Hi, we need a folding six-rotor survey drone. It's for surveyors and mapping firms who fly laser scanners, cameras and magnetometers. We'd build about 50 a year, each to one customer's order and with that customer's own sensor. Sensors weigh 1 to 7 kg, measure up to 200 mm round and 300 mm tall, hang underneath, and come with an ISO 9409-1-31.5-4-M5 flange. Please keep the rotors' shaking out of them. One person in a field has to unfold the drone, hang the sensor and change the batteries by hand, without tools.

It has to stay in the 25 kg class: 25 kg at take-off with the heaviest sensor and all batteries aboard. With that load I want 45 minutes in the air, and half as much lift again in hand for gusts. Crews carry and charge the batteries one by one, so none may weigh more than 2.5 kg. In flight it can be 2.5 m across the blade tips. Folded, it rides in a van standing on its own feet, inside a 650 mm circle and under 1.25 m high.

It works in rain and dust (IP54) from -10 to +40 °C. It lands on rough ground, and a bad landing can hit with three times its weight. One more thing I won't bend on: plugging in a battery must never be able to start a rotor. The operator walks clear first, and can always kill the motors from the hand controller.

## Design

## What the loads come to

I size for 26 kg, or 255 N, because the parts come out heavier than I want (see the check). Each rotor then lifts about 42 N in hover. Half as much again is 64 N; I design for 73 N.

- **Arm:** the rotor sits 628 mm from its hinge, so 73 N gives 46 N m there.
- **Landing:** three times the weight is 765 N, or 255 N a foot if all feet share it.
- **Energy:** lifting 42 N with a disc of 0.40 m² takes 280 W at best. Six of them, at 58 % overall efficiency, draw about 2.9 kW, so 45 minutes needs 2,175 Wh.

## Choices that fix the layout

| Question | Chosen | Rejected | Why it loses |
|---|---|---|---|
| Propeller | 28 inch, 711 mm | 24 inch | At equal efficiency, power rises by 711/610, to about 3.4 kW: 40 minutes |
| | | 32 inch | With the same gap between discs, the span is 2,547 mm |
| Folding | up, 86° | down | The motor reaches 671 mm from a hinge only 450 mm above the floor |
| Arm lock | threaded collar on a cone | spring plunger | 0.1 mm of play at 46 mm becomes 1.4 mm at the rotor |
| Batteries | six packs | four | 11.8 kg in four is 2.9 kg each |
| Sensor mount | bayonet | screwed plate | needs a tool in the field |

The rotors stand 765 mm from the centre and from each other, 54 mm between discs. Packs fill the gaps between the arms. Neighbouring rotors turn opposite ways, so their torques cancel and the drone can steer its heading.

The arms stop at 86° because the stowed blades' leading edges reach 57 mm to the side of the arm. Fully upright, only about 49 mm would be free before the next propeller.

## Holding an arm rigid, yet opening it by hand

A carbon tube, 30 x 28 mm, sees 73 N x 568 mm = 41 N m at its socket's mouth. Over 639 mm³ that is 65 MPa. A 25 x 23 tube would see 95 MPa and bend 1.8 times as far.

The socket turns on two 6 mm pins in a fork and lies down in a round saddle. The collar runs on an M35 x 1.5 thread, and its skirt rides up a 10° half cone on the fork, which takes out the play. Thrust pulls the collar against that cone with 46 N m / 46 mm = 1.0 kN. Four turns free it. A nylon-tipped screw drags on the thread, and squeezed O-rings keep a folded arm up.

The hub is two 1.5 mm plates, 31.5 mm apart between their middles. An arm loads each with 73 N x 651 mm / 31.5 mm = 1.5 kN, shared by two 3 mm spring pins. That is 167 MPa of bearing pressure, hence 7075.

## Rotor drive

| Per rotor | Needed | Available |
|---|---|---|
| Hover, 3,000 rpm | 480 W x 0.82 / 314 rad/s = about 1.25 N m | 1.5 N m rated |
| Peak, 4,000 rpm | 1.25 x (4/3)² = 2.2 N m | 2.6 N m peak |
| Current in hover | 10 to 11 A | 60 A controller |

A direct-drive 8108 outrunner does this without a reducer. Thrust goes through the shaft's head and circlip into the lower 6801 bearing, against a shoulder; the upper bearing slides on a wave spring. The stator is bonded on an aluminium cup that leads its heat into the pod.

A 38 g blade with its centre of mass near 150 mm pulls 0.038 x 0.15 x 419² = 1,000 N at peak speed. On an 8 x 6 mm bronze bush that is 21 MPa. Acetal washers over a selected shim hold the blade level.

## Packs that lift out, a sensor that turns in

Each pack holds six 17 Ah cells. Opposite packs are in series for 44.4 V, with three pairs in parallel, so a pack carries about 22 A in hover. A dovetail guides it down, and two spring latches snap into the neighbouring forks. The hand that lifts the pack squeezes both.

The sensor goes up one way round and turns 60° until a pin drops in. Four dampers of 10 N/mm put 7 kg at √(40,000/7)/2π = 12 Hz, well under the rotors' 50 Hz. A 1 kg sensor would ring near 30 Hz on them, so its drone is built with dampers of 2 N/mm: 30 Hz x √(2/10) = 13 Hz. Two posts catch the mount if the dampers tear.

Three legs cannot rock on rough ground. They are glass fibre, which flexes on landing and lets the radio aerials work inside two of them. They lean out 26°: at 21°, with three neighbouring arms up and no packs, the weight would lie only some 20 mm inside the line between two feet. The longer reach takes an 18 x 14 mm tube, as a 16 x 12 mm one would see 173 MPa in a landing shared by all three.

## Materials and processes at 50 a year

Only the feet justify a mould; other shapes come from stock, sheet, a simple forming tool or a printer.

| Pieces | Material | Process | What it asks of the shape |
|---|---|---|---|
| Hub plates | aluminium 7075-T6 | laser | flat, holes only |
| Forks, propeller plates | aluminium 7075-T6 | milling | rounded pocket corners |
| Tube sockets, collars | aluminium 7075-T6 | turning, milling | round about the arm |
| Pods, docks, leg sockets, pack frames and caps | aluminium 6061-T6 | milling | open pockets |
| Motor base, bell, payload shoe | aluminium 6061-T6 | turning | round, with its fits on one axis |
| Motor shaft | stainless steel 420 | turning, hardening, grinding | grinding stock |
| Pack latches | stainless spring steel 301 | laser, bending | one thickness |
| Hub shell | ASA | vacuum forming | sloping skin |
| Dome, pack nose | ASA | printing | few overhangs |
| Feet | rubber EPDM | moulding | parting at the shoulder |

Blades, tubes, motor sets, bearings, controllers, cells and connectors are bought.

## Wires through a hinge, and a safe start

Two 14 AWG leads and a signal pair pass between the pivot pins, through grommets and down the tube. They plug into the controller, so their small ends can be drawn through first.

Docking the packs leaves the motors dead. A key on the dome sets one latch; a command from the hand controller, given from a distance, sets the second. The stop switch clears both by radio. If the link is lost, the stop can't reach the drone, so the autopilot lands it and then clears both latches over a line of its own.

## Building and servicing

The lower plate takes the dampers, power board, forks, leg sockets and docks. Docks and arms are plugged in while the hub is open; then come pods, legs, upper plate and shell. Packs follow, and propellers go on last, after the motors' directions are tested and the packs lifted out again. Four screws and a seam of sealant hold each pod's cover, which brings the controller out with it. A new blade needs its own shim.

## Check against the brief

| Target | Verdict |
|---|---|
| 25 kg at take-off | **Missed.** Hub 2.5 + arms 3.1 + rotors and blades 1.6 + packs 11.8 = 19.0 kg, against a budget of 25 - 7 = 18.0. With 7 kg it is 26.0 kg |
| 45 minutes | **Missed in practice.** 2,264 Wh / 2.9 kW = 47 minutes to empty; with a fifth in reserve, 37 |
| Half the lift in hand | To be tested. 6 x 73 / 255 = 1.7, but full speed takes about 41 V, which nearly empty packs cannot hold. So the autopilot lands while they can still hold 41 V x √(64/73) = 38 V, enough for 64 N; the test must show what they then read in hover |
| Battery up to 2.5 kg | Met: 1.96 kg |
| 2.5 m across | Met: 2,241 mm |
| Folded size | Height met: 1,122 mm of 1,250. **Circle not shown:** 639 mm of 650 over unloaded feet, but if they slide, 19 kg spreads each by about 10 mm (glass at 20 GPa). The stiffer tubes below must hold it |
| Sensor room and flange | Met: 375 mm high with 7 kg aboard, for 300; 242 mm between the legs, for 200 |
| Sensor kept from shaking | To be tested, at 1 kg too, on the softer dampers |
| Magnetometers | Not shown. Each pack's 22 A runs close above the flange: the field there has to be measured, and a boom or tow line worked out if it drowns the survey |
| By hand, no tools | No tools: met, by collars, latches and plunger. One person's effort, with 7 kg to lift and turn, is to be tested |
| IP54, -10 to +40 °C | To be tested. Seams are sealed and packs heated, but the motors are open: a coating for their windings and magnets has to be settled first |
| Three-fold landing | **Missed on one foot.** Shared, a leg sees 255 N x 187 mm / 363 mm³ = 131 MPa; alone, 394 |
| No start on plugging in | To be tested, together with the radio stop and the landing after a lost link: both latches must come up cleared whenever a pack is docked |
| Stop from the hand controller, always | **Missed while the link is lost:** see point 3 |

The mass has two ways out: a 6 kg sensor (5.6 kg with the stronger legs below), or one opposite pair of packs left off, which saves 3.9 kg and a third of the energy. The second needs a limit on the peak current: 150 A over two pairs is 75 A, and the plugs take 60. It also needs a rain cover on each empty dock, whose live contacts face upwards. Arms must be folded in opposite pairs: with three neighbours up and no packs, I estimate the weight only some 40 mm inside the line between two feet, and a tilt test must show that's enough.

The model that follows has neither way out yet, nor an answer to the three points below, which hold up its release:

1. **Landing on one foot:** this takes a 30 x 26 mm tube: 765 N x 184 mm / 1,155 mm³ = 122 MPa. The maker must confirm its strength, and its socket and screws have to be worked out first, as the screw heads leave only 24 mm between them. The legs gain some 0.4 kg, and the folded circle grows to 645 mm, or 649 if the feet slide.
2. **Question to the buyer:** sensor or time? Power goes with weight to the power 1.5, so with a fifth in reserve, 25 kg allows 5.6 kg for 40 minutes, or 7 kg on four packs for 31; the full 45 minutes leave 3.6 kg. A hover test must first confirm the 58 % efficiency behind these times.
3. **Stop without the link:** a second stop radio on another band, wired straight to both latches, has to be worked out, and the buyer asked what the drone should do if it hears neither.

design.py (build123d, millimetres) builds the pieces and their assembly, and ends with product, the parts list, where each made piece names the folder of its shop programs. Its other words: bodies: what moves as one, the first standing still; joins: how the copies of a body hold; joints: a tree, each at 0 in the pose drawn; stops: copies that meet at the end of a range; cables: drawn only; order: each copy with the way it comes from, and how far; show: about six seconds of the product at work; limbs: a latch, tab or flap that bends as part of its piece; yearly: how many are made in a year; spec: the ratings, loads, sizes and flows of such a product; drives: what moves each axis; tools: tool points with their payload; balances: it walks, flies, swims or balances. Part 1 of 4:

FILE: design.py
"""Folding six-rotor survey drone, 25 kg class, with six battery packs and 28 inch folding propellers."""

import functools
import math

from build123d import *


LOW = (Align.CENTER, Align.CENTER, Align.MIN)
HIGH = (Align.CENTER, Align.CENTER, Align.MAX)
FRONT = (Align.MIN, Align.CENTER)
UP, DOWN, OUT, IN, LEFT, RIGHT = (0, 0, 1), (0, 0, -1), (1, 0, 0), (-1, 0, 0), (0, 1, 0), (0, -1, 0)
PITCH = {2: 0.4, 2.5: 0.45, 3: 0.5, 4: 0.7, 5: 0.8}  # ISO 261 coarse
CLEAR = {2: 2.2, 2.5: 2.9, 3: 3.4, 4: 4.5}  # ISO 273
SINK_D = 6.8  # takes an ISO 10642 M3 head


def polar(radius, angle):
    return radius * math.cos(math.radians(angle)), radius * math.sin(math.radians(angle))


def corners(x, y):
    return [(x, y), (-x, y), (-x, -y), (x, -y)]


def at_z(points, z):
    return [(x, y, z) for x, y in points]


# Layout. Heights are from the plane of the arms; radii from the hub's axis.
ARMS = 6
STEP = 360 / ARMS
ARM_Z = 450  # above the floor
ROTOR_R = 765
FOLD_R = 137
FOLD_RANGE = 86  # any further, and neighbouring propellers would meet. Opposite arms are folded one after the other, which keeps the weight over the three feet
PLATE_T = 1.5
FLOOR_Z = -21  # upper face of the lower plate
DECK_Z = 9  # lower face of the upper plate
UNDER_Z = FLOOR_Z - PLATE_T
TOP_Z = DECK_Z + PLATE_T

# Fork, from the fold's axis
FORK_BACK, FORK_FRONT, FORK_W, FORK_TOP, FORK_CORNER = -26, 42, 48, 13, 2
FORK_STOP, SEAT_EDGE, STOP_PLAY, DECK_END = -12, -8, 0.03, -14.7  # the folded socket lies in a round, leaning seat in this wall
CHEEK_W, CHEEK_END, SLOT_W, SLOT_START = 31.9, 7, 33.2, 11
SADDLE_X, SADDLE_LIFT = 27, 0.1
LIP_D, LIP_L, LIP_SLOPE = 38.4, 6, math.tan(math.radians(10))  # half a cone: the collar rides up it and draws the socket into the saddle
WAY_W, WEB_T, GROMMET_HOLE, GROMMET_ROOM, GROMMET_Z, BAY = 17, 2, 12, 17, -5, (7, 24)
FORK_POCKET_DEPTH, FORK_RIM, FORK_BOSS = 5.4, 2.5, 7.5
PIN_D, PIN_L, FRICTION_CORD = 6, 16, 2
RAIL_Y, DRAIN_X, DRAIN_D = 20.3, 33, 3
FORK_POSTS = [(-20, 16), (-20, -16)]  # M4, above and below
FORK_DOWELS, DOWEL_D, DOWEL_L = [(-23, 21.3), (-23, -21.3)], 3, 10  # through each plate; they take the arm's moment as shear
SADDLE_SCREWS = [(x, y) for x in (30.5, 38.5) for y in (14.5, -14.5)]  # M3
POST_THREAD, SADDLE_THREAD = 10, 7.5

# Tube, socket and lock collar, from the fold's axis
TUBE_D, TUBE_BORE, TUBE_L = 30, 28, 552  # 30 +-0.1, as rolled
SOCKET_D, SOCKET_TAIL, SOCKET_END, SOCKET_SEAT, SOCKET_BORE = 33, -9, 60, 19.5, 30.2
EAR_W, EAR_L, EAR_GAP, EAR_ROOT = 29, 17, 16, 15
BUSH_D, BUSH_L, BUSH_FLANGE, BUSH_T = 8, 6, 12, 1
LOCK_D, LOCK_PITCH, LOCK_START, LOCK_TURNS, OFF_TURNS = 35, 1.5, 50, 4, 7.5  # M35 x 1.5
COLLAR_D, COLLAR_L, SKIRT_L, COLLAR_GAP = 42, 16, 7, 1.5  # it seats on the cone, clear of the fork's face
COLLAR_X, SKIRT_D = FORK_FRONT + COLLAR_GAP, LIP_D - 2 * COLLAR_GAP * LIP_SLOPE
RIVET_HOLE, SOCKET_RIVET = 3.1, 23.5  # a rivet at each end of the tube sets the rotor's axis upright
FLUTES, FLUTE_R, FLUTE_DEPTH, FLUTE_L = 14, 3.5, 1.1, 11
BRAKE_Z = 9.5  # a nylon-tipped screw drags on the thread, so that the collar stays tight

# Motor pod, from the rotor's axis
POD_D, POD_LOW, POD_TOP, POD_WALL, POD_DECK, POD_FLAT = 87, -11, 9, 1.6, 2, -40
SLEEVE_D, SLEEVE_END, SLEEVE_BORE, SLEEVE_RELIEF = 33, -100, SOCKET_BORE, 89
SCARF_X, SCARF_ANGLE = -56, 20  # the sleeve's crown slopes down to the motor
POD_RIVET = -82
SLEEVE_SEAT = FOLD_R + SOCKET_SEAT + TUBE_L - ROTOR_R
FIN_W, FIN_LOW, FIN_KNEE, FIN_TOE, FIN_BLEND = 12, -24, -66, -46, 7.5
SLIT_W, SLIT_END, SAW_D, SAW_Z = 1.5, -65, 40, -33  # the saw's rim runs out past the tube's seat
PINCH_X, PINCH_Z, PINCH_SEAT, PINCH_BORE = (-92, -74), -19.8, 4, 6.2
POD_WIRE_Z, POD_WEB = -1.5, POD_FLAT + POD_WALL
COVER_T, COVER_BOSS, COVER_THREAD = 1.5, 6.4, 6
COVER_SCREWS = [polar(39.5, 45 + 90 * k) for k in range(4)]  # M2.5
COVER_DRAIN = (-30, 0)
ESC, ESC_X, PAD_T = (56, 36, 12), 6, 0.5
ESC_BULLET_Y, ESC_SOCKET_Z = 7, 4.5  # its leads plug in, so that they can be drawn through the grommets first
ESC_SCREWS = [(ESC_X - 20, 0), (ESC_X + 20, 0)]  # M3

# Motor: an 8108 outrunner, 36 slots and 42 magnets
MOTOR_SCREWS = [polar(16, 45 + 90 * k) for k in range(4)]  # M4 on a 32 circle
FLANGE_TOP, BOSS_D, STATOR_Z, TOWER_D, TOWER_TOP, PILOT_LOW = 11, 39, 17, 24.96, 33, 7.2
MOTOR_PILOT, WINDOW_D, WINDOW_TOP, PHASE_R = 25.02, 17, 16, 31  # the phase wires pass through the window
CUP_D, CUP_BORE, CUP_SEAT = 61, 55, 58.96  # the stator is bonded on this cup, which leads its heat into the pod and so to the rotor's wash
SHAFT_D, BEARING_D, BEARING_W, BEARING_RACE, BEARING_Z, TOWER_BORE = 12, 21, 5, 14.9, (10, 28), 18.5  # 6801
BONDED_SEAT, SLIDING_SEAT, JOURNAL_D = BEARING_D + 0.02, BEARING_D + 0.01, SHAFT_D + 0.005  # the lower bearing is bonded in, the upper slides in G6; k5 leaves 11 um of their C3 play
WAVE_H, WAVE_T = 1, 0.25  # wave springs as fitted, at 25 N; they are 1.9 high when free
PRELOAD_SPRING = (20.6, 17.6)  # under the upper bearing; it loads the lower one the way the thrust does
SPACER_D, SPACER_BORE, SPACER_L = 14.8, 12.2, 2
RACE_GAP, RACE_COLLAR = BEARING_Z[1] - BEARING_Z[0] - BEARING_W, (17.9, 1.5)  # a sleeve between the inner rings takes the press, so the balls never do
CLIP_Z, CLIP_T, CLIP_GROOVE, CLIP_SLOT = 7, 1, 11.5, 1.1  # DIN 471
SHAFT_LOW, SHAFT_BORE, HEAD_D, HEAD_T = 5, 7, 14, 1.5
STATOR_D, STATOR_H, STATOR_BORE, SLOTS, TOOTH_W, YOKE_D = 81, 8, 59, 36, 2.6, 64
RING_BORE, RING_LOW, RING_TOP, MAGNETS, AIR_GAP = 85, 12, 31, 42, 0.4
BELL_RIM, BELL_CROWN, SEAT_D, SEAT_Z = 34, 39, 28, 44
BELL_LIP, BELL_LIP_BORE, BELL_EAVES, BELL_UNDER, BELL_VAULT, BELL_BORE = 28, 82, 32.8, 35, 56, 11.97

# Propeller
PROP_D = 711
PROP_SCREWS = [polar(10, 45 + 90 * k) for k in range(4)]  # M3 on a 20 circle
CLAMP_L, CLAMP_W, CLAMP_DISC, LOWER_T, UPPER_T, POST_D = 94, 25, 31, 3.5, 3, 6.5
PIVOT_R, PIVOT_D, PIVOT_SEAT, PIVOT_THREAD = 34, 7.95, 1, 8.6
ROOT_D, ROOT_T, ROOT_BORE, ROOT_BUSH = 24, 6.5, 10.04, (10, 8, 6)
ROOT_FLAT, ROOT_FLAT_W, ROOT_FLANK = 35, (22, 11), (3, 5.5)  # the flat on top of the neck: its reach from the pivot, its width at the eye and at its end, its flanks' run and fall
WASHER_T, SHIM_T, ROOT_PLAY = 0.5, 1.45, 0.05  # acetal on both faces of the root, over a steel shim picked for 0.03 to 0.08 of play, so that the faces hold the blade level
ROOT_SPRING, SPRING_GROOVE = (18.6, 15.3), (19, 13)  # the groove keeps the wave spring from ever being pressed flat
BLADE_BACK, BLADE_FORWARD, BLADE_STOWED = 106, 122, 90
CLAMP_GAP = ROOT_PLAY + SHIM_T + ROOT_T + 2 * WASHER_T
BLADE_Z = SEAT_Z + LOWER_T + CLAMP_GAP - WASHER_T - ROOT_T / 2
PROP_TOP = SEAT_Z + LOWER_T + CLAMP_GAP + UPPER_T
EDGE_T, BLADE_STATIONS = 0.6, 65
# A 38 g carbon blade pulls 1000 N at 4000 rpm: some 50 MPa round the bush and, with the lift's moment, 60 in the neck; the laminate lasts at 200
# Radius; leading and trailing edge, across and high; thickness, its share above the chord, and how full the section is
BLADE_ROWS = [(37, 9, -9, 0, 0, 6, 0.5, 1), (47, 12.5, -13, 0, 0, 6.2, 0.5, 1), (61, 17.5, -21, 0, -7, 6.6, 0.6, 0.8),
              (77, 23, -30, 0.5, -16, 6.4, 0.7, 0.2), (95, 23.5, -33, 1.5, -19.5, 5.6, 0.8, 0), (125, 23.5, -31.5, 1, -16.5, 4.6, 0.8, 0),
              (175, 23.5, -24.5, 0.5, -11.5, 3.8, 0.8, 0), (235, 23.5, -15.5, 0, -7.5, 3.2, 0.8, 0), (285, 23.5, -8.5, -1, -6, 2.6, 0.8, 0),
              (310, 23.5, -5.5, -2, -6, 2.4, 0.8, 0), (319, 22.5, -4.5, -3.5, -7, 2.3, 0.8, 0), (328, 18, -4.5, -8, -10.5, 2.1, 0.8, 0),
              (PROP_D / 2, 3, -5.5, -21, -22, 1.5, 0.8, 0)]

# Battery pack, from its middle; x points away from the hub
PACK_D, PACK_W, PACK_H, PACK_BACK, PACK_Z = 77, 82, 190, 123, -15
FACE_T, SIDE_T, PANEL_T, WINDOW_R = 4, 2, 0.5, 2
CAP_T, CAP_CHAMFER, CAP_RIM, CAP_WALL, CAP_FLOOR, CAP_BOSS = 3, 2, 6, 1.5, 1.6, 4.5
FRAME_H, FACE_W, INNER_D = PACK_H - 2 * CAP_T, PACK_W - 2 * SIDE_T, PACK_D - 2 * FACE_T
FRAME_RAIL, POST_W, WIDE_POST, SIDE_POST, LUG_W, LUG_H = 9, 3.5, 9, 7, 6.5, 6
EDGE_ROWS, EDGE_THREAD = (-80, -41, -2, 22, 51, 80), 5  # M2
CAP_SCREW_X, CAP_SCREW_Z = 27, FRAME_H / 2 - CAP_RIM / 2
CAP_SCREW_AT, HEAD_ROOM = [(0, -CAP_SCREW_Z), (0, CAP_SCREW_Z)], 4.3  # sunk at the back, to pass the dock
CAP_NOTCH_D, CAP_NOTCH_OUT = 3, 0.1  # in the chamfer, over each screw
PACK_DRAIN, PACK_DRAIN_D = (15, CAP_RIM + 1 - FRAME_H / 2), 2  # in the back, level with the floor; it also lets the pack breathe
BAND_Z, BAND_H, NODE_W, FACE_RIB, SIDE_RIB = 10, 24, 16, 5, 3.5
FACE_DIAGONALS = [((-24, 88), (27, 16)), ((25, 4), (-28, -88))]
SIDE_DIAGONALS = [((34, 20), (-27, 87)), ((34, 0), (-30, -87))]
LEAF_T, LEAF_R, LEAF_ROOT, LEAF_EAR, LEAF_FREE = 0.6, 2.4, 32, (5, 2.5), 1.5  # it is bent this many degrees further than it sits, and so rests on the fork's cheek
GRIP, GRIP_X = (7, 2.2), 11
LEAF_SHOULDER, BARB_TIP, BARB_PLAY, BARB_LAND, BARB_RAMP, LEAF_RELEASE = -32.5, -37, 1, 1.5, 9.5, 3.3  # the last in degrees
SPINE_W, BACK_RIBS, BACK_SOLID = 20, (-41,), 32
LEAD_WINDOW, LEAD_Z = (32, 28), 64
NOSE_D, NOSE_W, NOSE_TIP_W, NOSE_LOW, NOSE_TOP, NOSE_TIP_TOP, NOSE_WALL = 13.5, 58, 37, 30.5, 80, 71, 1.4
NOSE_DENT, NOSE_DENT_Z, NOSE_STEP = (16, 12, 1.8), 38, 1.2  # wide, high and deep; behind it the wall is thicker by the step that the plug rests on
NOSE_SCREWS = [(21.5, 60), (-21.5, 60)]
PLUG, PLUG_Z, PLUG_EAR, PLUG_CUP_X = (10.8, 30, 10), 41, (34, 3), 6  # its blades end inside the nose
CELL, HEATER_T, FOAM_T, FLOOR_PAD_T = (10, 76, 150), 0.4, 4, 9  # the two pads give 5 mm, 8 % of the stack; the third fills the lower cap
HEATER_EDGE, HEATER_TAIL = 5, 7
THERMISTOR, THERMISTOR_SLOT = (0.5, 3.6, 75), 28  # on the outermost cell; the heater has one of its own at its middle
CELL_LOW = CAP_FLOOR + FLOOR_PAD_T - PACK_H / 2
CELL_X = [side * (HEATER_T / 2 + CELL[0] * (k + 0.5)) for side, k in ((-1, 2), (-1, 1), (-1, 0), (1, 0), (1, 1), (1, 2))]
TAB, TAB_Y, TAB_SLOT, TAB_FOLD = (0.3, 11, 7.2), 22, (1, 13), 2  # the fold gives as the cells swell
TRAY, TRAY_FLOOR, TRAY_LEDGE, TRAY_SLOT = (67, 76.4, 4.4), 1, 2.5, (6, 13)  # it keeps the board and its solder off the pouches
BOARD_T, MONITOR, MONITOR_Z = 1.6, (64, 74), CELL_LOW + CELL[2] + TRAY[2]
LEAD_PAD_X, LEAD_HOLE, DATA_PAD_X, HEATER_PADS = -2, 3.75, -17, [(0, 2.25), (0, -2.25)]
SENSOR_PAD_X, SENSOR_PAD_Y, SENSOR_PITCH = 10.5, (16.5, 23.7), 3.6  # the two thermistors' pairs of pads

# Dock and tongue: a 60 degree dovetail. The dock's x runs from its back.
DOCK_R, DOCK_W, DOCK_BODY_W, DOCK_RAIL_W = 109, 70, 52, 27
DOCK_WING, DOCK_FLOOR, DOCK_T, DOCK_ROOM, DOCK_ROOM_W, DOCK_SILL = 2, 9.8, 13.7, 8.3, 34, 3
DOCK_SCREWS, DOCK_THREAD = [(5.5, 22), (5.5, -22)], 7.5  # M3, above and below
DOVETAIL_W, DOVETAIL_SLOPE, DOVETAIL_PLAY = 20, math.tan(math.radians(30)), 0.12
TONGUE_T, TONGUE_L, TONGUE_Z, TONGUE_SCREWS = 4, 38, -38, (12, 36)  # from the centre of its lower end
TONGUE_X = PACK_BACK - TONGUE_T - DOCK_R
SOCKET_X, LEAD_Y, LEAD_OUT_Z, BLADE = 4.9, 9, -10, (1.2, 9)  # the contacts' plane and pitch, the potted leads' height, and the blades' thickness and length
SOCKET_NECK, SOCKET_FLOAT, SOCKET_GASKET, GASKET_GRIP = (4.4, 29), 0.5, (9, 33.6, 3), 0.9  # the socket floats between dock and deck, and its neck rises through a foam collar

# Hub
SPACER_AT = [polar(80, 15 + STEP * k) for k in range(ARMS)]
PLATE_WINDOW, SPOKE_W = (46, 95), 16
# Height, mean radius, lobe, and the skin's slope
SHELL_ROWS = [(13.5, 124.5, 12, 55), (17, 120.5, 12, 30), (20.5, 112, 11, 16), (23, 101, 9.2, 11), (25, 88.5, 7, 8), (27, 72, 4, 6), (28.4, 57, 2, 5), (29.5, 42, 0, 0)]
SHELL_LOW, SHELL_TOP = SHELL_ROWS[0][0], SHELL_ROWS[-1][0]
SHELL_WALL, NOTCH_R, NOTCH_W, SHELL_PLAY = 1.8, 111, 34, 0.6
SKIRT_R, SKIRT_T, SKIRT_H, SKIRT_FOOT, GASKET, GASKET_GROOVE = 102, 2.4, 12, (7, 3.5), (3.4, 3), (4.2, 2)  # wide and high
SHELL_BOSS, INSERT_D, INSERT_L, SHELL_HOLE, BOND_GAP = 9, 4, 5, 48, 0.08
DOME_D, DOME_TOP_D, DOME_H, DOME_WALL, DOME_FOOT, DOME_SEAM = 81, 69, 66, 1.4, 5.5, 8
DOME_SCREWS = [polar(31, 120 * k) for k in range(3)]
DOME_RIB, PILOT_D, PILOT_L = 7, 2.4, 8
SEAL_R, SEAL, SEAL_GROOVE = 37.75, (3, 2), (3.5, 1.35)  # wide and high
LIGHT_W, LIGHT_FLARE, LIGHT_R, LIGHT_H, LIGHT_PLAY = 8, 7, 22, 12, 0.1  # each side flares by so many degrees
KEY_D, KEY_T, KEY_RING = 35, 0.8, (30, 0.2)  # the arming key, with its lit rim
KEY_HOLE, KEY_TAIL_R, KEY_TAIL_ANGLE = 3, 14, 330
GNSS_D, GNSS_DROP = 52, 11
GNSS_SCREWS = [polar(22, 60 + 120 * k) for k in range(3)]
POWER_R, POWER_LIFT = 72, 5
POWER_SCREWS = [polar(42, 15 + 90 * k) for k in range(4)]
PILOT_BOARD, PILOT_DAMPER = 62, (8, 8, 3)
PILOT_SCREWS = corners(26, 26)
PILOT_WEIGHT, PILOT_WASHER_T = (40, 1.5), 0.5  # window and thickness; with it the mount rings at 18 Hz across and 34 upright, under the rotors' 50 and 100
RIM_PLUG_R, SIGNAL_PLUG = POWER_R - 11, polar(POWER_R - 7, STEP / 4)  # on the power board
BUS_PLUG, RADIO_PLUG_R, RADIO_PLUG_ANGLE, KEY_PLUG_R, KEY_PLUG_ANGLE, PAYLOAD_PLUG_R = (26, 0), 28, 152, 30, 280, 29.5  # on the power board
HARNESS = ["+5V", "+5V_SPARE", *[f"PWM{k + 1}" for k in range(ARMS)], "PACKS", "VBUS_SENSE", "VMID_SENSE", "ARMED", "ARM", "DISARM", "GND", "GND"]  # power board to autopilot
HARNESS_PLUG, GNSS_PLUG, SIDE_PLUG = (8, 0), (0, 18), (28, -10)  # on the autopilot
RADIO, BEACON, UNIT_R, UNIT_ANGLES, UNIT_PITCH = (30, 50, 10), (24, 40, 9), 68, (165, 345), 30
CAMERA, CAMERA_LENS, CAMERA_PITCH, CAMERA_DROP = (16, 14, 14), (10, 6), 8, 19.5  # under the front fork's end, and beside the arm's axis, so that it sees past the tube
BRACKET_T, BRACKET_W, BRACKET_FLANGE, BRACKET_LEG = 1.5, 16, 14, 25
BRACKET_SCREWS = [(x, y) for x, y in SADDLE_SCREWS if y < 0]
CAMERA_X, CAMERA_SIDE = sum(x for x, _ in BRACKET_SCREWS) / 2, BRACKET_T - FORK_W / 2  # from the fold's axis
CAMERA_SCREWS = [CAMERA_PITCH / 2, -CAMERA_PITCH / 2]
CAMERA_LEAD, CAMERA_LEAD_HOLE = (100, -10), 5
PANEL_R, OUTLET_ANGLE, OUTLET_HOLE = 88, 231, 16.2
VENT_ANGLE, VENT_HOLE = 345, 12.2  # the barometer's static port
OUTLET_AT, VENT_AT = (polar(PANEL_R, angle) for angle in (OUTLET_ANGLE, VENT_ANGLE))

# Legs. Lengths run along the leg from where its axis meets the lower plate.
LEG_ANGLES, LEG_SPLAY, LEG_R, LEG_D, LEG_BORE, LEG_L = (60, 180, 300), 26, 106.5, 18, 14, 450
LEG_SEAT, LEG_SHOULDER, LEG_MOUTH, LEG_BOLT, LEG_BOSS, LEG_FLATS, LEG_FIT = 7, 15, 40, 28, 23, 22, 18.1
LEG_FLANGE, LEG_FLANGE_X, LEG_BLOCK_X, LEG_BLOCK_W = (44, 42, 5), 5.5, -7.5, 22
LEG_SCREWS = [(x, y) for x in (FOLD_R + FORK_POSTS[0][0] - LEG_R, -10.5) for _, y in FORK_POSTS]  # M4
FOOT_NECK = (ARM_Z + UNDER_Z - LEG_D / 2) / math.cos(math.radians(LEG_SPLAY)) - LEG_SEAT - LEG_L
FOOT_PLUG, FOOT_PLUG_D, FOOT_CORE = 15, 14.6, 6
ANTENNA, ANTENNA_LEGS, ANTENNA_HOLE = (13.9, 110), (0, 2), 5  # inside the two front legs, far below the packs and plates

# Payload mount: a bayonet. The shoe goes straight up, one way round only, and turns until the plunger drops in. Depths run down from the rail's back.
PAYLOAD_DAMPER, PAYLOAD_SCREWS = (15, 20, 4), corners(39, 39)  # 10 N/mm each: 12 Hz with 7 kg. The least payload, 1 kg, would ring at 30 Hz, so its drone gets 2 N/mm each: 13 Hz, under the rotors' 45
LATCH_D, LATCH_PITCH, LATCH_PIN, LATCH_THREAD, LATCH_TRAVEL, LATCH_HOLE = 8, 1, 4, 15, 4, 4.2  # pulled and turned, the plunger stays out, so both hands can carry the payload
LATCH_GAP = 0.5  # from the plunger's thread to what slides past it; set with its nut
MOUNT_Z = UNDER_Z - PAYLOAD_DAMPER[1]
MOUNT_T, MOUNT_ARM, MOUNT_D, MOUNT_H, MOUNT_SEAT, MOUNT_ROOM, MOUNT_BORE = 4.5, 15, 62, 13.5, 10, 55, 44
MOUNT_BOSS, MOUNT_LATCH_Z, MOUNT_TURN, MOUNT_PLAY, MOUNT_TOOTH_R = (37.5, 16), 5.5, 60, 0.4, 23.5
SHOE_LUGS, SHOE_LUG_D, SHOE_LUG_TOP, SHOE_LAND, SHOE_RAMP = (26, 17, 17), 54, 3.5, 4.7, 42  # the wide lug has the plunger's ramp and notch
SHOE_NECK, SHOE_TIP, SHOE_LEAD, SHOE_HOLLOW, SHOE_UNDER, SHOE_FLANGE_T, SHOE_FACE = 43.8, 0.5, 2, 37, MOUNT_H + 0.1, 3, 30
SHOE_D, SHOE_PILOT, SHOE_PCD, SHOE_PIN_D = 40, 20, 31.5, 5  # ISO 9409-1-31.5-4-M5
SHOE_SCREWS = [polar(SHOE_PCD / 2, 45 + 90 * k) for k in range(4)]
CATCH_AT, CATCH_L, CATCH_HOLE, CATCH_WASHER_D, CATCH_WASHER_T = [(0, 42), (0, -42)], 30, 11, 15, 1  # two posts catch the rail if its dampers tear


def drill(points, way, d, depth):
    """Plain holes from each point along way."""
    with Locations(*[Plane(p, z_dir=way) for p in points]):
        Cylinder(d / 2, depth, align=LOW, mode=Mode.SUBTRACT)


def tap(points, way, d, depth):
    """Blind threads, drilled three pitches deeper."""
    core, deep = (d - PITCH[d]) / 2, depth + 3 * PITCH[d]
    drill(points, way, d, depth)
    drill(points, way, 2 * core, deep)
    with Locations(*[Plane(Vector(p) + Vector(way) * deep, z_dir=way) for p in points]):
        Cone(core, 0, 0.6 * core, align=LOW, mode=Mode.SUBTRACT)


def sink(points, way, depth):
    """Countersunk holes for M3."""
    with Locations(*[Plane(p, z_dir=-Vector(way)) for p in points]):
        CounterSinkHole(CLEAR[3] / 2, SINK_D / 2, depth, 90)


def spin(profile):
    """A turned body about z, from (radius, height) corners."""
    with BuildSketch(Plane.XZ) as section:
        Polygon(*profile, align=None)
    revolve(section.sketch, Axis.Z)


def band(radius, size, z=0, mode=Mode.ADD):
    """A ring about z, from its mean radius and its width and height."""
    with BuildSketch(Plane.XY.offset(z)) as ring:
        Circle(radius + size[0] / 2)
        Circle(radius - size[0] / 2, mode=Mode.SUBTRACT)
    extrude(ring.sketch, size[1], mode=mode)


def rib(start, end, width, mode=Mode.ADD):
    run = Vector(end) - Vector(start)
    with Locations((Vector(start) + Vector(end)) / 2):
        Rectangle(run.length, width, rotation=math.degrees(math.atan2(run.Y, run.X)), mode=mode)


def softened(sketch, radius):
    """The sketch's faces with their outward corners rounded, as a cutter leaves a window."""
    return [Face(f.outer_wire().offset_2d(-radius, Kind.INTERSECTION).offset_2d(radius)) for f in sketch.faces()]


def near(vertices, points):
    return [min(vertices, key=lambda v: (Vector(v) - Vector(p)).length) for p in points]


# Hub

def make_lower_plate():
    with BuildPart() as plate:
        with BuildSketch() as outline:
            RegularPolygon(DOCK_R + DOCK_FLOOR, ARMS, major_radius=False)
            with PolarLocations(0, ARMS):
                Rectangle(FOLD_R + FORK_FRONT, FORK_W, align=FRONT)
            with PolarLocations(DOCK_R - 0.3, ARMS, STEP / 2):
                Rectangle(DOCK_T, DOCK_RAIL_W + 3.5, align=FRONT, mode=Mode.SUBTRACT)
            chamfer([v for v in outline.vertices() if math.hypot(v.X, v.Y) > FOLD_R + FORK_FRONT], FORK_CORNER)
            fillet(outline.vertices(), 1)
            with PolarLocations(FOLD_R, ARMS):
                Circle(3, mode=Mode.SUBTRACT)  # drains the fork
            holes = [(round_hub(FORK_POSTS, FOLD_R), CLEAR[4]), (round_hub(SADDLE_SCREWS, FOLD_R), CLEAR[3]),
                     (round_hub(DOCK_SCREWS, DOCK_R, DOCK_ANGLES), CLEAR[3]), (round_hub(LEG_SCREWS[2:], LEG_R, LEG_ANGLES), CLEAR[4]),
                     (SPACER_AT + POWER_SCREWS + CATCH_AT, CLEAR[3]), (PAYLOAD_SCREWS, CLEAR[4]),
                     ([CAMERA_LEAD], CAMERA_LEAD_HOLE), ([OUTLET_AT], OUTLET_HOLE), ([VENT_AT], VENT_HOLE),
                     (round_hub(FORK_DOWELS, FOLD_R), DOWEL_D), ([polar(LEG_R - 0.5, LEG_ANGLES[k]) for k in ANTENNA_LEGS], ANTENNA_HOLE + 1)]
            for points, d in holes:
                with Locations(*points):
                    Circle(d / 2, mode=Mode.SUBTRACT)
        extrude(amount=PLATE_T)
    return plate.part


def make_upper_plate():
    with BuildSketch() as windows:
        Circle(PLATE_WINDOW[1])
        Circle(PLATE_WINDOW[0], mode=Mode.SUBTRACT)
        for x, y in SPACER_AT:
            rib((0, 0), (2 * x, 2 * y), SPOKE_W, Mode.SUBTRACT)
        fillet(windows.vertices(), 6)
    seats = [Vector(polar(UNIT_R, angle)) for angle in UNIT_ANGLES]
    with BuildPart() as plate:
        with BuildSketch() as outline:
            RegularPolygon(DOCK_R + DOCK_FLOOR - 0.3, ARMS, major_radius=False)
            with PolarLocations(FOLD_R + DECK_END, ARMS):
                Rectangle(FORK_W, 2 * FORK_W, align=FRONT, mode=Mode.SUBTRACT)
            with PolarLocations(FOLD_R + FORK_BACK + WEB_T, ARMS):
                Rectangle(FORK_W, WAY_W, align=FRONT, mode=Mode.SUBTRACT)
            fillet(outline.vertices(), 1.5)
            with PolarLocations(DOCK_R + SOCKET_X, ARMS, STEP / 2):
                RectangleRounded(*(side + 2 * SOCKET_FLOAT for side in SOCKET_NECK), 1, mode=Mode.SUBTRACT)
            add([f for f in windows.faces() if not any(f.is_inside(seat) for seat in seats)], mode=Mode.SUBTRACT)
            holes = [(round_hub(FORK_POSTS, FOLD_R), CLEAR[4]), (round_hub(DOCK_SCREWS, DOCK_R, DOCK_ANGLES), CLEAR[3]),
                     (SPACER_AT + PILOT_SCREWS + UNIT_SCREWS, CLEAR[3]), (round_hub(FORK_DOWELS, FOLD_R), DOWEL_D), ([(0, 0)], 50)]
            for points, d in holes:
                with Locations(*points):
                    Circle(d / 2, mode=Mode.SUBTRACT)
        extrude(amount=PLATE_T)
    return plate.part


def lobed(z, radius, lobe):
    """A level outline that swells toward each arm."""
    points = [(*polar(radius + lobe * math.cos(math.radians(ARMS * a)), a), z) for a in range(30, 390, 15)]
    return Wire([Edge.make_spline(points, periodic=True, parameters=list(range(len(points) + 1)))])


def shell_rows(inset):
    return [(z - polar(inset, slope)[0], radius - polar(inset, slope)[1], lobe) for z, radius, lobe, slope in SHELL_ROWS]


def shell_body(inset):
    return Solid.make_loft([lobed(*row) for row in shell_rows(inset)])


def shell_openings():
    """Notches for the folded arms and the packs' noses, and the way up into the dome."""
    with BuildSketch() as openings:
        with PolarLocations(NOTCH_R + NOTCH_W, ARMS):
            SlotOverall(2 * NOTCH_W, NOTCH_W)
        with PolarLocations(PACK_BACK - NOSE_D - SHELL_PLAY, ARMS, STEP / 2):
            tip, base = NOSE_TIP_W / 2 + SHELL_PLAY, NOSE_W / 2 + SHELL_PLAY
            Polygon((0, -tip), (NOSE_D, -base), (NOSE_D, base), (0, tip), align=None)
        Circle(SHELL_HOLE / 2)
    return openings.sketch


def make_hub_shell():
    with BuildPart() as shell:
        add(shell_body(0))
        add(shell_body(SHELL_WALL), mode=Mode.SUBTRACT)
        extrude(shell_openings(), 2 * SHELL_TOP, dir=UP, mode=Mode.SUBTRACT)
        drill(at_z(DOME_SCREWS, SHELL_TOP), DOWN, CLEAR[3], 2 * SHELL_WALL)
    return shell.part


def make_shell_frame():
    with BuildPart() as frame:
        with BuildSketch(Plane.XY.offset(SHELL_LOW)) as walls:
            Circle(SKIRT_R + SKIRT_T / 2)
            Circle(SKIRT_R - SKIRT_T / 2, mode=Mode.SUBTRACT)
            for boss in map(Vector, SPACER_AT):
                rib(boss, boss.normalized() * SKIRT_R, SKIRT_T)
            with Locations(*SPACER_AT):
                Circle(SHELL_BOSS / 2)
        extrude(amount=TOP_Z + SKIRT_H - SHELL_LOW)
        add(shell_body(SHELL_WALL + BOND_GAP), mode=Mode.INTERSECT)
        extrude(walls.sketch, TOP_Z - SHELL_LOW)
        band(SKIRT_R, SKIRT_FOOT, TOP_Z)
        band(SKIRT_R, GASKET_GROOVE, TOP_Z, Mode.SUBTRACT)
        drill(at_z(SPACER_AT, TOP_Z), UP, INSERT_D, INSERT_L + 3.5)
    return frame.part


def make_shell_gasket():
    with BuildPart() as gasket:
        band(SKIRT_R, GASKET)
    return gasket.part


def make_dome_gasket():
    with BuildPart() as gasket:
        band(SEAL_R, SEAL)
    return gasket.part


def dome_radius(z):
    return (DOME_D + (DOME_TOP_D - DOME_D) * z / DOME_H) / 2


def dome_skin():
    seam, ceiling = DOME_H - DOME_SEAM, DOME_H - DOME_WALL
    spin([(DOME_D / 2 - DOME_FOOT, 0), (DOME_D / 2, 0), (dome_radius(seam), seam), (dome_radius(seam) - 0.3, seam + 0.3),
          (dome_radius(DOME_H - 1) - 0.3, DOME_H - 1), (DOME_TOP_D / 2 - 1.1, DOME_H), (0, DOME_H), (0, ceiling),
          (dome_radius(ceiling) - DOME_WALL - 0.5, ceiling), (dome_radius(7) - DOME_WALL, 7), (DOME_D / 2 - DOME_FOOT, 2.5)])


def light_wedge(play):
    """A window's outline on the x axis, that much inside its notch."""
    inner, outer = LIGHT_W / 2 - play, LIGHT_W / 2 - play + DOME_D / 2 * math.tan(math.radians(LIGHT_FLARE))
    Polygon((LIGHT_R + play, inner), (LIGHT_R + play, -inner), (LIGHT_R + DOME_D / 2, -outer), (LIGHT_R + DOME_D / 2, outer), align=None)


def make_dome():
    mid_wall = DOME_H - DOME_WALL / 2
    with BuildPart() as ribs:
        for boss in map(Vector, DOME_SCREWS):
            for z, width in ((0, DOME_RIB), (mid_wall, DOME_RIB / 2)):
                with BuildSketch(Plane.XY.offset(z)):
                    SlotCenterPoint(boss * 1.5, boss, width)
            loft()
        Cone(DOME_D / 2 - DOME_WALL / 2, dome_radius(mid_wall) - DOME_WALL, mid_wall, align=LOW, mode=Mode.INTERSECT)
    with BuildPart() as dome:
        dome_skin()
        add(ribs.part)
        with Locations(*at_z(GNSS_SCREWS, DOME_H - GNSS_DROP)):
            Cylinder(DOME_RIB / 2, GNSS_DROP - DOME_WALL / 2, align=LOW)
        drill(at_z(DOME_SCREWS, 0) + at_z(GNSS_SCREWS, DOME_H - GNSS_DROP), UP, PILOT_D, PILOT_L + 1)
        band(SEAL_R, SEAL_GROOVE, mode=Mode.SUBTRACT)
        with BuildSketch(Plane.XY.offset(DOME_H - LIGHT_H)):
            with PolarLocations(0, 2, 90):
                light_wedge(0)
        extrude(amount=LIGHT_H, mode=Mode.SUBTRACT)
        drill([(*polar(KEY_TAIL_R, KEY_TAIL_ANGLE), DOME_H)], DOWN, KEY_HOLE, DOME_WALL)
    return dome.part


def make_light_window():
    with BuildPart() as window:
        dome_skin()
        with BuildSketch(Plane.XY.offset(DOME_H - LIGHT_H)):
            light_wedge(LIGHT_PLAY)
        extrude(amount=LIGHT_H, mode=Mode.INTERSECT)
    return window.part


def dovetail(plane, width, length, depth):
    """A round-ended body, width across on the plane and narrowing along its normal; its first end is centred on the origin."""
    with BuildPart() as body:
        with BuildSketch(plane):
            with Locations((length / 2, 0)):
                SlotCenterToCenter(length, width)
        extrude(amount=depth, taper=math.degrees(math.atan(DOVETAIL_SLOPE)))
    return body.part


def make_dock():
    height = DECK_Z - FLOOR_Z
    with BuildPart() as dock:
        with Locations((0, 0, FLOOR_Z)):
            Box(DOCK_WING, DOCK_W, height, align=(Align.MIN, Align.CENTER, Align.MIN))
            Box(DOCK_FLOOR, DOCK_BODY_W, height, align=(Align.MIN, Align.CENTER, Align.MIN))
        with BuildSketch(Plane.YZ):
            with Locations((0, TONGUE_Z)):
                Circle(DOCK_RAIL_W / 2)
                Rectangle(DOCK_RAIL_W, DECK_Z - TONGUE_Z, align=(Align.CENTER, Align.MIN))
        extrude(amount=DOCK_T)
        add(dovetail(Plane((DOCK_FLOOR, 0, TONGUE_Z), x_dir=UP, z_dir=OUT), DOVETAIL_W, 2 * height, TONGUE_T), mode=Mode.SUBTRACT)
        with BuildSketch(Plane.YZ):
            with Locations((0, FLOOR_Z + DOCK_SILL)):
                RectangleRounded(DOCK_ROOM_W, 2 * height, 3.5, align=(Align.CENTER, Align.MIN))
        extrude(amount=DOCK_ROOM, mode=Mode.SUBTRACT)
        tap(at_z(DOCK_SCREWS, DECK_Z), DOWN, 3, DOCK_THREAD)
        tap(at_z(DOCK_SCREWS, FLOOR_Z), UP, 3, DOCK_THREAD)
    return dock.part


# Arm

def make_fork():
    side = FORK_W / 2
    with BuildPart() as fork:
        with BuildSketch(Plane.XZ):
            Polygon((FORK_BACK, FLOOR_Z), (FORK_FRONT, FLOOR_Z), (FORK_FRONT, FORK_TOP), (FORK_STOP, FORK_TOP),
                    (FORK_STOP, DECK_Z), (FORK_BACK, DECK_Z), align=None)
        extrude(amount=side, both=True)
        chamfer(fork.edges().filter_by(Axis.Z).group_by(Axis.X)[-1], FORK_CORNER)
        with BuildSketch(Plane.YZ.offset(FORK_FRONT)):
            Circle(LIP_D / 2)
        extrude(amount=LIP_L, taper=math.degrees(math.atan(LIP_SLOPE)))
        with Locations((FORK_FRONT, 0, 0)):
            Box(LIP_L, LIP_D, LIP_D, align=(Align.MIN, Align.CENTER, Align.MIN), mode=Mode.SUBTRACT)
        with BuildSketch(Plane.XY.rotated((0, 90 - FOLD_RANGE, 0))):
            Circle(SOCKET_D / 2 + STOP_PLAY)
            with Locations((SEAT_EDGE, 0)):
                Rectangle(SOCKET_D, 2 * SOCKET_D, align=FRONT, mode=Mode.SUBTRACT)
        extrude(amount=SOCKET_D, both=True, mode=Mode.SUBTRACT)
        with BuildSketch(Plane.YZ.offset(SLOT_START)):
            with Locations((0, SADDLE_LIFT)):
                Circle(SLOT_W / 2)
                Rectangle(SLOT_W, SLOT_W, align=(Align.CENTER, Align.MIN))
        extrude(amount=FORK_FRONT, mode=Mode.SUBTRACT)
        with BuildSketch(Plane.XY.offset(FLOOR_Z)) as slot:
            half = [(FORK_BACK + WEB_T, WAY_W / 2), (FORK_STOP, WAY_W / 2), (FORK_STOP, CHEEK_W / 2), (CHEEK_END, CHEEK_W / 2),
                    (SLOT_START, SLOT_W / 2), (SADDLE_X, SLOT_W / 2)]
            Polygon(*[(x, -y) for x, y in half], *half[::-1], align=None)
            fillet(near(slot.vertices(), [(x, s * y, 0) for x, y in (half[2], half[5]) for s in (1, -1)]), 3.5)
            with Locations((FORK_BACK + WEB_T + BAY[0] / 2, 0)):
                SlotOverall(BAY[1], BAY[0], rotation=90)  # takes the grommet's flange
        extrude(amount=FORK_TOP - FLOOR_Z, mode=Mode.SUBTRACT)
        with Locations((FORK_STOP, 0, DECK_Z)):  # the step runs on between the cheeks, so that the rails end square
            Box(CHEEK_END - FORK_STOP, CHEEK_W, FORK_TOP - DECK_Z, align=(Align.MIN, Align.CENTER, Align.MIN), mode=Mode.SUBTRACT)
        back, front, low, high = FORK_STOP + 1, FORK_FRONT - FORK_RIM, FLOOR_Z + FORK_RIM, FORK_TOP - FORK_RIM
        for y in (side - FORK_POCKET_DEPTH, -side):
            with BuildSketch(Plane.XZ.offset(-y - FORK_POCKET_DEPTH)) as pocket:
                Polygon((back, low), (front, low), (front, high), (FORK_BOSS, high), (FORK_BOSS, -FORK_BOSS), (back, -FORK_BOSS), align=None)
                fillet(pocket.vertices(), 3.5)
            extrude(amount=FORK_POCKET_DEPTH, mode=Mode.SUBTRACT)
        drill([(0, side, 0)], RIGHT, PIN_D, FORK_W)
        drill([(FORK_BACK, 0, GROMMET_Z)], OUT, GROMMET_HOLE, WEB_T)
        drill([(0, y, FORK_TOP) for y in (RAIL_Y, -RAIL_Y)], DOWN, 3, FORK_TOP)
        drill([(DRAIN_X, y, FORK_TOP) for y in (RAIL_Y, -RAIL_Y)], DOWN, DRAIN_D, FORK_RIM)
        drill(at_z(FORK_DOWELS, DECK_Z), DOWN, DOWEL_D, DECK_Z - FLOOR_Z)
        tap(at_z(FORK_POSTS, DECK_Z), DOWN, 4, POST_THREAD)
        tap(at_z(FORK_POSTS, FLOOR_Z), UP, 4, POST_THREAD)
        tap(at_z(SADDLE_SCREWS, FLOOR_Z), UP, 3, SADDLE_THREAD)
    return fork.part


SOCKET_TAIL_R = math.sqrt((SOCKET_D / 2) ** 2 - SOCKET_TAIL ** 2)
SOCKET_OUTSIDE = [(SOCKET_D / 2, 0), (SOCKET_D / 2, LOCK_START - 1), (LOCK_D / 2, LOCK_START), (LOCK_D / 2, SOCKET_END - 1), (LOCK_D / 2 - 1, SOCKET_END)]
SOCKET_INSIDE = [(SOCKET_BORE / 2 + 0.4, SOCKET_END), (SOCKET_BORE / 2, SOCKET_END - 0.4), (SOCKET_BORE / 2, SOCKET_SEAT),
                 (GROMMET_ROOM / 2, SOCKET_SEAT), (GROMMET_ROOM / 2, EAR_ROOT + WEB_T), (GROMMET_HOLE / 2, EAR_ROOT + WEB_T)]


def make_tube_socket():
    """Its axis is z, the fold's axis y."""
    with BuildPart() as socket:
        with BuildSketch(Plane.XZ):
            with BuildLine():
                Polyline(*SOCKET_OUTSIDE, *SOCKET_INSIDE, (GROMMET_HOLE / 2, SOCKET_TAIL), (SOCKET_TAIL_R, SOCKET_TAIL))
                RadiusArc((SOCKET_TAIL_R, SOCKET_TAIL), SOCKET_OUTSIDE[0], -SOCKET_D / 2)
            make_face()
        revolve(axis=Axis.Z)
        with Locations((0, 0, EAR_ROOT)):
            Box(LOCK_D, EAR_GAP, SOCKET_END, align=HIGH, mode=Mode.SUBTRACT)
        with Locations((0, EAR_W, EAR_L), (0, -EAR_W, EAR_L)):
            Box(LOCK_D, EAR_W, SOCKET_END, align=HIGH, mode=Mode.SUBTRACT)
        drill([(0, EAR_W / 2, 0)], RIGHT, BUSH_D, EAR_W)
        drill([(0, 0, SOCKET_RIVET)], OUT, RIVET_HOLE, SOCKET_D)
    return socket.part


COLLAR_OUTSIDE = [(COLLAR_D / 2 - 0.4, 0), (COLLAR_D / 2, 0.4), (COLLAR_D / 2, COLLAR_L - 1), (COLLAR_D / 2 - 1, COLLAR_L)]
COLLAR_INSIDE = [(LOCK_D / 2, COLLAR_L), (LOCK_D / 2, SKIRT_L), (SKIRT_D / 2 - SKIRT_L * LIP_SLOPE, SKIRT_L), (SKIRT_D / 2 - 0.4 * LIP_SLOPE, 0.4), (SKIRT_D / 2 + 0.3, 0)]


def make_lock_collar():
    with BuildPart() as collar:
        spin(COLLAR_OUTSIDE + COLLAR_INSIDE)
        with BuildSketch(Plane.XY.offset(COLLAR_L)):
            with PolarLocations(COLLAR_D / 2 - FLUTE_DEPTH + FLUTE_R, FLUTES):
                Circle(FLUTE_R)
        extrude(amount=-FLUTE_L, mode=Mode.SUBTRACT)
        drill([(0, 0, BRAKE_Z)], LEFT, 3, COLLAR_D)
    return collar.part


def pod_outline():
    """Round, and cut off flat where the sleeve grows out of it."""
    with BuildSketch() as outline:
        Circle(POD_D / 2)
        Rectangle(POD_D, SLEEVE_D, align=(Align.MAX, Align.CENTER))
        fillet(near(outline.vertices(), [(POD_FLAT, y, 0) for y in (SLEEVE_D / 2, -SLEEVE_D / 2)]), 5.5)
        split(bisect_by=Plane.YZ.offset(POD_FLAT))
    return outline.sketch

def make_motor_pod():
    with BuildPart() as sleeve:
        with BuildSketch(Plane.YZ.offset(SLEEVE_END)) as section:
            Circle(SLEEVE_D / 2)
            Rectangle(FIN_W, -FIN_LOW, align=(Align.CENTER, Align.MAX))
            fillet(near(section.vertices(), [(y, -SLEEVE_D / 2, 0) for y in (FIN_W / 2, -FIN_W / 2)]), FIN_BLEND)
        extrude(amount=POD_FLAT - SLEEVE_END)
        with BuildSketch(Plane.XZ):
            under = -SLEEVE_D / 2 - 0.2
            Polygon((FIN_KNEE, FIN_LOW), (POD_FLAT, FIN_LOW), (POD_FLAT, under), (FIN_TOE, under), align=None)
        extrude(amount=SLEEVE_D, both=True, mode=Mode.SUBTRACT)
        split(bisect_by=Plane((SCARF_X, 0, SLEEVE_D / 2), z_dir=Vector(UP).rotate(Axis.Y, SCARF_ANGLE)), keep=Keep.BOTTOM)
        with Locations((0, 0, POD_TOP)):
            Cylinder(SLEEVE_RELIEF / 2, SLEEVE_D, align=LOW, mode=Mode.SUBTRACT)
    with BuildPart() as pod:
        with BuildSketch(Plane.XY.offset(POD_LOW)):
            add(pod_outline())
        extrude(amount=POD_TOP - POD_LOW)
        add(sleeve.part)
        with BuildSketch(Plane.XY.offset(POD_LOW)) as room:
            Circle(POD_D / 2 - POD_WALL)
            split(bisect_by=Plane.YZ.offset(POD_WEB))
            with Locations(*COVER_SCREWS):
                Circle(COVER_BOSS / 2, mode=Mode.SUBTRACT)
            fillet([v for v in room.vertices() if abs(v.Y) > 1 and abs(math.hypot(v.X, v.Y) - POD_D / 2 + POD_WALL) < 0.01], 3.5)
        extrude(amount=POD_TOP - POD_DECK - POD_LOW, mode=Mode.SUBTRACT)
        drill([(SLEEVE_END, 0, 0)], OUT, SLEEVE_BORE, SLEEVE_SEAT - SLEEVE_END)
        chamfer(pod.faces().sort_by(Axis.X)[0].inner_wires()[0].edges(), 0.4)
        drill([(SLEEVE_SEAT, 0, POD_WIRE_Z)], OUT, GROMMET_ROOM, POD_WEB - WEB_T - SLEEVE_SEAT)
        drill([(POD_WEB, 0, POD_WIRE_Z)], IN, GROMMET_HOLE, WEB_T)
        with BuildSketch(Plane.XZ):
            SlotCenterPoint((SLEEVE_END, SAW_Z), (SLIT_END, SAW_Z), SAW_D)
        extrude(amount=SLIT_W / 2, both=True, mode=Mode.SUBTRACT)
        drill([(x, PINCH_SEAT, PINCH_Z) for x in PINCH_X], LEFT, PINCH_BORE, FIN_W)
        drill([(x, 0, PINCH_Z) for x in PINCH_X], LEFT, CLEAR[3], FIN_W)
        drill([(x, 0, PINCH_Z) for x in PINCH_X], RIGHT, 3, FIN_W)
        drill([(POD_RIVET, 0, 0)], UP, RIVET_HOLE, SLEEVE_D)
        drill([(0, 0, POD_TOP)], DOWN, MOTOR_PILOT, POD_DECK)
        drill([(0, PHASE_R, POD_TOP)], DOWN, GROMMET_HOLE, POD_DECK)
        drill(at_z(MOTOR_SCREWS, POD_TOP), DOWN, CLEAR[4], POD_DECK)
        tap(at_z(COVER_SCREWS, POD_LOW), UP, 2.5, COVER_THREAD)
    return pod.part


def make_pod_cover():
    with BuildPart() as cover:
        with BuildSketch():
            Circle(POD_D / 2)
            split(bisect_by=Plane.YZ.offset(POD_FLAT + 0.4))
            for points, d in ((COVER_SCREWS, CLEAR[2.5]), (ESC_SCREWS, CLEAR[3]), ([COVER_DRAIN], 2)):
                with Locations(*points):
                    Circle(d / 2, mode=Mode.SUBTRACT)
        extrude(amount=COVER_T)
    return cover.part


# Motor

BASE_UNDER = [(TOWER_D / 2 - 0.4, PILOT_LOW), (TOWER_D / 2, PILOT_LOW + 0.4), (TOWER_D / 2, POD_TOP), (POD_D / 2, POD_TOP)]
CUP_TOP = STATOR_Z + STATOR_H
BASE_OVER = [(POD_D / 2, FLANGE_TOP - 0.5), (POD_D / 2 - 0.5, FLANGE_TOP), (CUP_D / 2, FLANGE_TOP), (CUP_D / 2, STATOR_Z), (CUP_SEAT / 2, STATOR_Z), (CUP_SEAT / 2, CUP_TOP - 0.4),
             (CUP_SEAT / 2 - 0.4, CUP_TOP), (TOWER_D / 2, CUP_TOP), (TOWER_D / 2, TOWER_TOP - 0.4), (TOWER_D / 2 - 0.4, TOWER_TOP)]
SPRING_Z = BEARING_Z[1] - WAVE_H
BASE_UPPER_SEAT = [(SLIDING_SEAT / 2 + 0.3, TOWER_TOP), (SLIDING_SEAT / 2, TOWER_TOP - 0.3), (SLIDING_SEAT / 2, SPRING_Z), (TOWER_BORE / 2, SPRING_Z)]
BASE_LOWER_SEAT = [(TOWER_BORE / 2, BEARING_Z[0] + BEARING_W), (BONDED_SEAT / 2, BEARING_Z[0] + BEARING_W),
                   (BONDED_SEAT / 2, PILOT_LOW + 0.3), (BONDED_SEAT / 2 + 0.3, PILOT_LOW)]


def make_motor_base():
    with BuildPart() as base:
        spin(BASE_UNDER + BASE_OVER + BASE_UPPER_SEAT + BASE_LOWER_SEAT)
        for inner, floor in ((TOWER_D, STATOR_Z), (BOSS_D, FLANGE_TOP)):
            band((CUP_BORE + inner) / 4, ((CUP_BORE - inner) / 2, CUP_TOP - floor), floor, Mode.SUBTRACT)
        drill(at_z(MOTOR_SCREWS, POD_TOP), UP, 4, STATOR_Z - POD_TOP)
        drill([(0, PHASE_R, POD_TOP)], UP, WINDOW_D, WINDOW_TOP - POD_TOP)
    return base.part


BELL_SPIGOT = [(RING_BORE / 2 - 0.32, BELL_LIP), (RING_BORE / 2 - 0.02, BELL_LIP + 0.3), (RING_BORE / 2 - 0.02, RING_TOP), (POD_D / 2, RING_TOP)]
BELL_OVER = [(POD_D / 2, BELL_RIM - 0.6), (POD_D / 2 - 0.6, BELL_RIM), (SEAT_D / 2, BELL_CROWN), (SEAT_D / 2, SEAT_Z)]
BELL_INSIDE = [(BELL_BORE / 2 + 0.3, SEAT_Z), (BELL_BORE / 2, SEAT_Z - 0.3), (BELL_BORE / 2, BELL_UNDER), (BELL_VAULT / 2, BELL_UNDER),
               (BELL_LIP_BORE / 2, BELL_EAVES), (BELL_LIP_BORE / 2, BELL_LIP)]


def make_motor_bell():
    with BuildPart() as bell:
        spin(BELL_SPIGOT + BELL_OVER + BELL_INSIDE)
        drill(at_z(PROP_SCREWS, SEAT_Z), DOWN, 3, SEAT_Z - BELL_UNDER)
    return bell.part


def shaft_outside(stock=0):
    r = JOURNAL_D / 2 + stock
    return [(JOURNAL_D / 2 - 0.5, SHAFT_LOW), (r, SHAFT_LOW + 0.5 + stock), (r, SEAT_Z), (HEAD_D / 2, SEAT_Z), (HEAD_D / 2, SEAT_Z + HEAD_T - 0.3), (HEAD_D / 2 - 0.3, SEAT_Z + HEAD_T)]


def make_motor_shaft():
    with BuildPart() as shaft:
        spin(shaft_outside() + [(SHAFT_BORE / 2, SEAT_Z + HEAD_T), (SHAFT_BORE / 2, SHAFT_LOW)])
        with BuildSketch(Plane.XY.offset(CLIP_Z + CLIP_T)):
            Circle(SHAFT_D)
            Circle(CLIP_GROOVE / 2, mode=Mode.SUBTRACT)
        extrude(amount=-CLIP_SLOT, mode=Mode.SUBTRACT)
    return shaft.part


def make_bearing_spacer():
    with BuildPart() as spacer:
        Cylinder(SPACER_D / 2, SPACER_L, align=LOW)
        Hole(SPACER_BORE / 2)
    return spacer.part


SLEEVE_OUTSIDE = [(SPACER_D / 2, RACE_GAP), (SPACER_D / 2, 1 + RACE_COLLAR[1]), (RACE_COLLAR[0] / 2, 1 + RACE_COLLAR[1]), (RACE_COLLAR[0] / 2, 1), (SPACER_D / 2, 1), (SPACER_D / 2, 0)]


def make_bearing_sleeve():  # its collar keeps it near the middle of the tower until the shaft comes
    with BuildPart() as tube:
        spin(SLEEVE_OUTSIDE + [(SPACER_BORE / 2, 0), (SPACER_BORE / 2, RACE_GAP - 0.4), (SPACER_BORE / 2 + 0.4, RACE_GAP)])
    return tube.part


def make_stator():
    with BuildPart() as stator:
        with BuildSketch():
            with PolarLocations(STATOR_D / 2 - 0.6, SLOTS):
                Rectangle(1.2, 5.4)
            with PolarLocations(YOKE_D / 2 - 1, SLOTS):
                Rectangle((STATOR_D - YOKE_D) / 2, TOOTH_W, align=FRONT)
            Circle(STATOR_D / 2, mode=Mode.INTERSECT)
            Circle(YOKE_D / 2)
            Circle(STATOR_BORE / 2, mode=Mode.SUBTRACT)
        extrude(amount=STATOR_H)
    return stator.part


def make_stator_winding():
    with BuildPart() as winding:
        with Locations((0, 0, STATOR_H / 2)):
            with PolarLocations((STATOR_D + YOKE_D) / 4 - 0.6, SLOTS):
                Box(6.4, 5.3, STATOR_H + 4)
                Box(7, TOOTH_W, STATOR_H, mode=Mode.SUBTRACT)
        with BuildSketch(Plane.XY.offset(-2.5)):  # the wires that join the coils
            Circle(YOKE_D / 2 + 3)
            Circle(YOKE_D / 2 - 1, mode=Mode.SUBTRACT)
        extrude(amount=1.5)
    return winding.part


def make_magnet_ring():
    inner = STATOR_D / 2 + AIR_GAP
    with BuildPart() as ring:
        with Locations((0, 0, RING_LOW)):
            Cylinder(POD_D / 2, RING_TOP - RING_LOW, align=LOW)
        Hole(RING_BORE / 2)
        with BuildSketch(Plane.XY.offset(STATOR_Z - 0.5)):
            with PolarLocations(inner, MAGNETS):
                Rectangle(2, 4.9, align=FRONT)
            Circle(inner + 0.08, mode=Mode.SUBTRACT)
        extrude(amount=STATOR_H + 1)
    return ring.part


def make_speed_controller():
    with BuildPart() as esc:
        with BuildSketch():
            RectangleRounded(ESC[0], ESC[1], 3)
        extrude(amount=ESC[2] - 3)
        with Locations(*[Location((-ESC[0] / 2 + 13, y, ESC[2] - 4), (0, 90, 0)) for y in (-9, 0, 9)]):
            Cylinder(4, 20)  # capacitors, half sunk in the potting
        drill([(x - ESC_X, y, 0) for x, y in ESC_SCREWS], UP, 3, 5)
        drill([(-ESC[0] / 2, y, ESC_SOCKET_Z) for y in (ESC_BULLET_Y, -ESC_BULLET_Y)], OUT, 3.5, 2.5)  # the mouths of its two bullet sockets
        with Locations((-ESC[0] / 2, 0, ESC_SOCKET_Z)):
            Box(5, 5.5, 3.5, mode=Mode.SUBTRACT)  # and of its signal socket
    return esc.part


def make_thermal_pad():
    with BuildPart() as pad:
        Box(ESC[0] - 2, ESC[1] - 2, PAD_T, align=LOW)
        drill([(x - ESC_X, y, 0) for x, y in ESC_SCREWS], UP, CLEAR[3], PAD_T)
    return pad.part


# Propeller

PIVOT_AT = [(0, PIVOT_R), (0, -PIVOT_R)]


def make_propeller_lower_plate():
    with BuildPart() as plate:
        with BuildSketch() as outline:
            SlotOverall(CLAMP_L - 2, CLAMP_W - 2, rotation=90)
            Circle(CLAMP_DISC / 2)
            fillet([v for v in outline.vertices() if 1 < abs(v.Y) < CLAMP_DISC / 2], 6)
        extrude(amount=LOWER_T)
        with Locations(*at_z(PROP_SCREWS, LOWER_T)):
            Cylinder(POST_D / 2, CLAMP_GAP, align=LOW)
        drill([(0, 0, 0)], UP, HEAD_D + 0.06, HEAD_T + 0.3)
        drill(at_z(PROP_SCREWS, 0), UP, CLEAR[3], LOWER_T + CLAMP_GAP)
        drill(at_z(PIVOT_AT, 0), UP, CLEAR[4], LOWER_T)
        drill(at_z(PIVOT_AT, LOWER_T), DOWN, PIVOT_D + 0.1, PIVOT_SEAT)
        with BuildSketch(Plane.XY.offset(LOWER_T)):
            with Locations(*PIVOT_AT):
                Circle(SPRING_GROOVE[0] / 2)
                Circle(SPRING_GROOVE[1] / 2, mode=Mode.SUBTRACT)
        extrude(amount=ROOT_PLAY - WAVE_H, mode=Mode.SUBTRACT)
    return plate.part


def make_propeller_upper_plate():
    with BuildPart() as plate:
        with BuildSketch():
            RectangleRounded(CLAMP_W, CLAMP_L, CLAMP_W / 2 - 2)
        extrude(amount=UPPER_T)
        with Locations(*PIVOT_AT):
            Cylinder(PIVOT_D / 2, CLAMP_GAP + PIVOT_SEAT, align=HIGH)
        tap(at_z(PIVOT_AT, -CLAMP_GAP - PIVOT_SEAT), UP, 4, PIVOT_THREAD)
        sink(at_z(PROP_SCREWS, UPPER_T), DOWN, UPPER_T)
    return plate.part


def blade_stations():
    """The rows at even steps, on curves that pass through them and never overshoot."""
    steps = [b[0] - a[0] for a, b in zip(BLADE_ROWS, BLADE_ROWS[1:])]
    rates = [[(v - u) / h for u, v in zip(a, b)] for a, b, h in zip(BLADE_ROWS, BLADE_ROWS[1:], steps)]
    slopes = [rates[0], *([2 * p * q / (p + q) if p * q > 0 else 0 for p, q in zip(a, b)] for a, b in zip(rates, rates[1:])), rates[-1]]
    for i in range(BLADE_STATIONS):
        x = BLADE_ROWS[0][0] + sum(steps) * i / (BLADE_STATIONS - 1)
        k = max(n for n in range(len(steps)) if BLADE_ROWS[n][0] <= x)
        h, t = steps[k], (x - BLADE_ROWS[k][0]) / steps[k]
        yield [(1 + 2 * t) * (1 - t) ** 2 * a + t * (1 - t) ** 2 * h * p + t * t * (3 - 2 * t) * b + t * t * (t - 1) * h * q
               for a, b, p, q in zip(BLADE_ROWS[k], BLADE_ROWS[k + 1], slopes[k], slopes[k + 1])]


def aerofoil(radius, lead, trail, lead_z, trail_z, thick, above, full):
    """The upper and the lower curve of a section, each from the leading edge back; x runs from the blade's pivot."""
    poles = [(0, 0), (0.02, 0.8 + 1.1 * full), (0.2 + 0.3 * full, 1.7 - 1.6 * full), (0.7 + 0.28 * full, 0.7 + 1.2 * full), (1, 0)]
    return [[Vector(radius - PIVOT_R, lead + (trail - lead) * s, lead_z + (trail_z - lead_z) * s + share * (thick - EDGE_T) * h + land) for s, h in poles]
            for share, land in ((above, EDGE_T / 2), (above - 1, -EDGE_T / 2))]
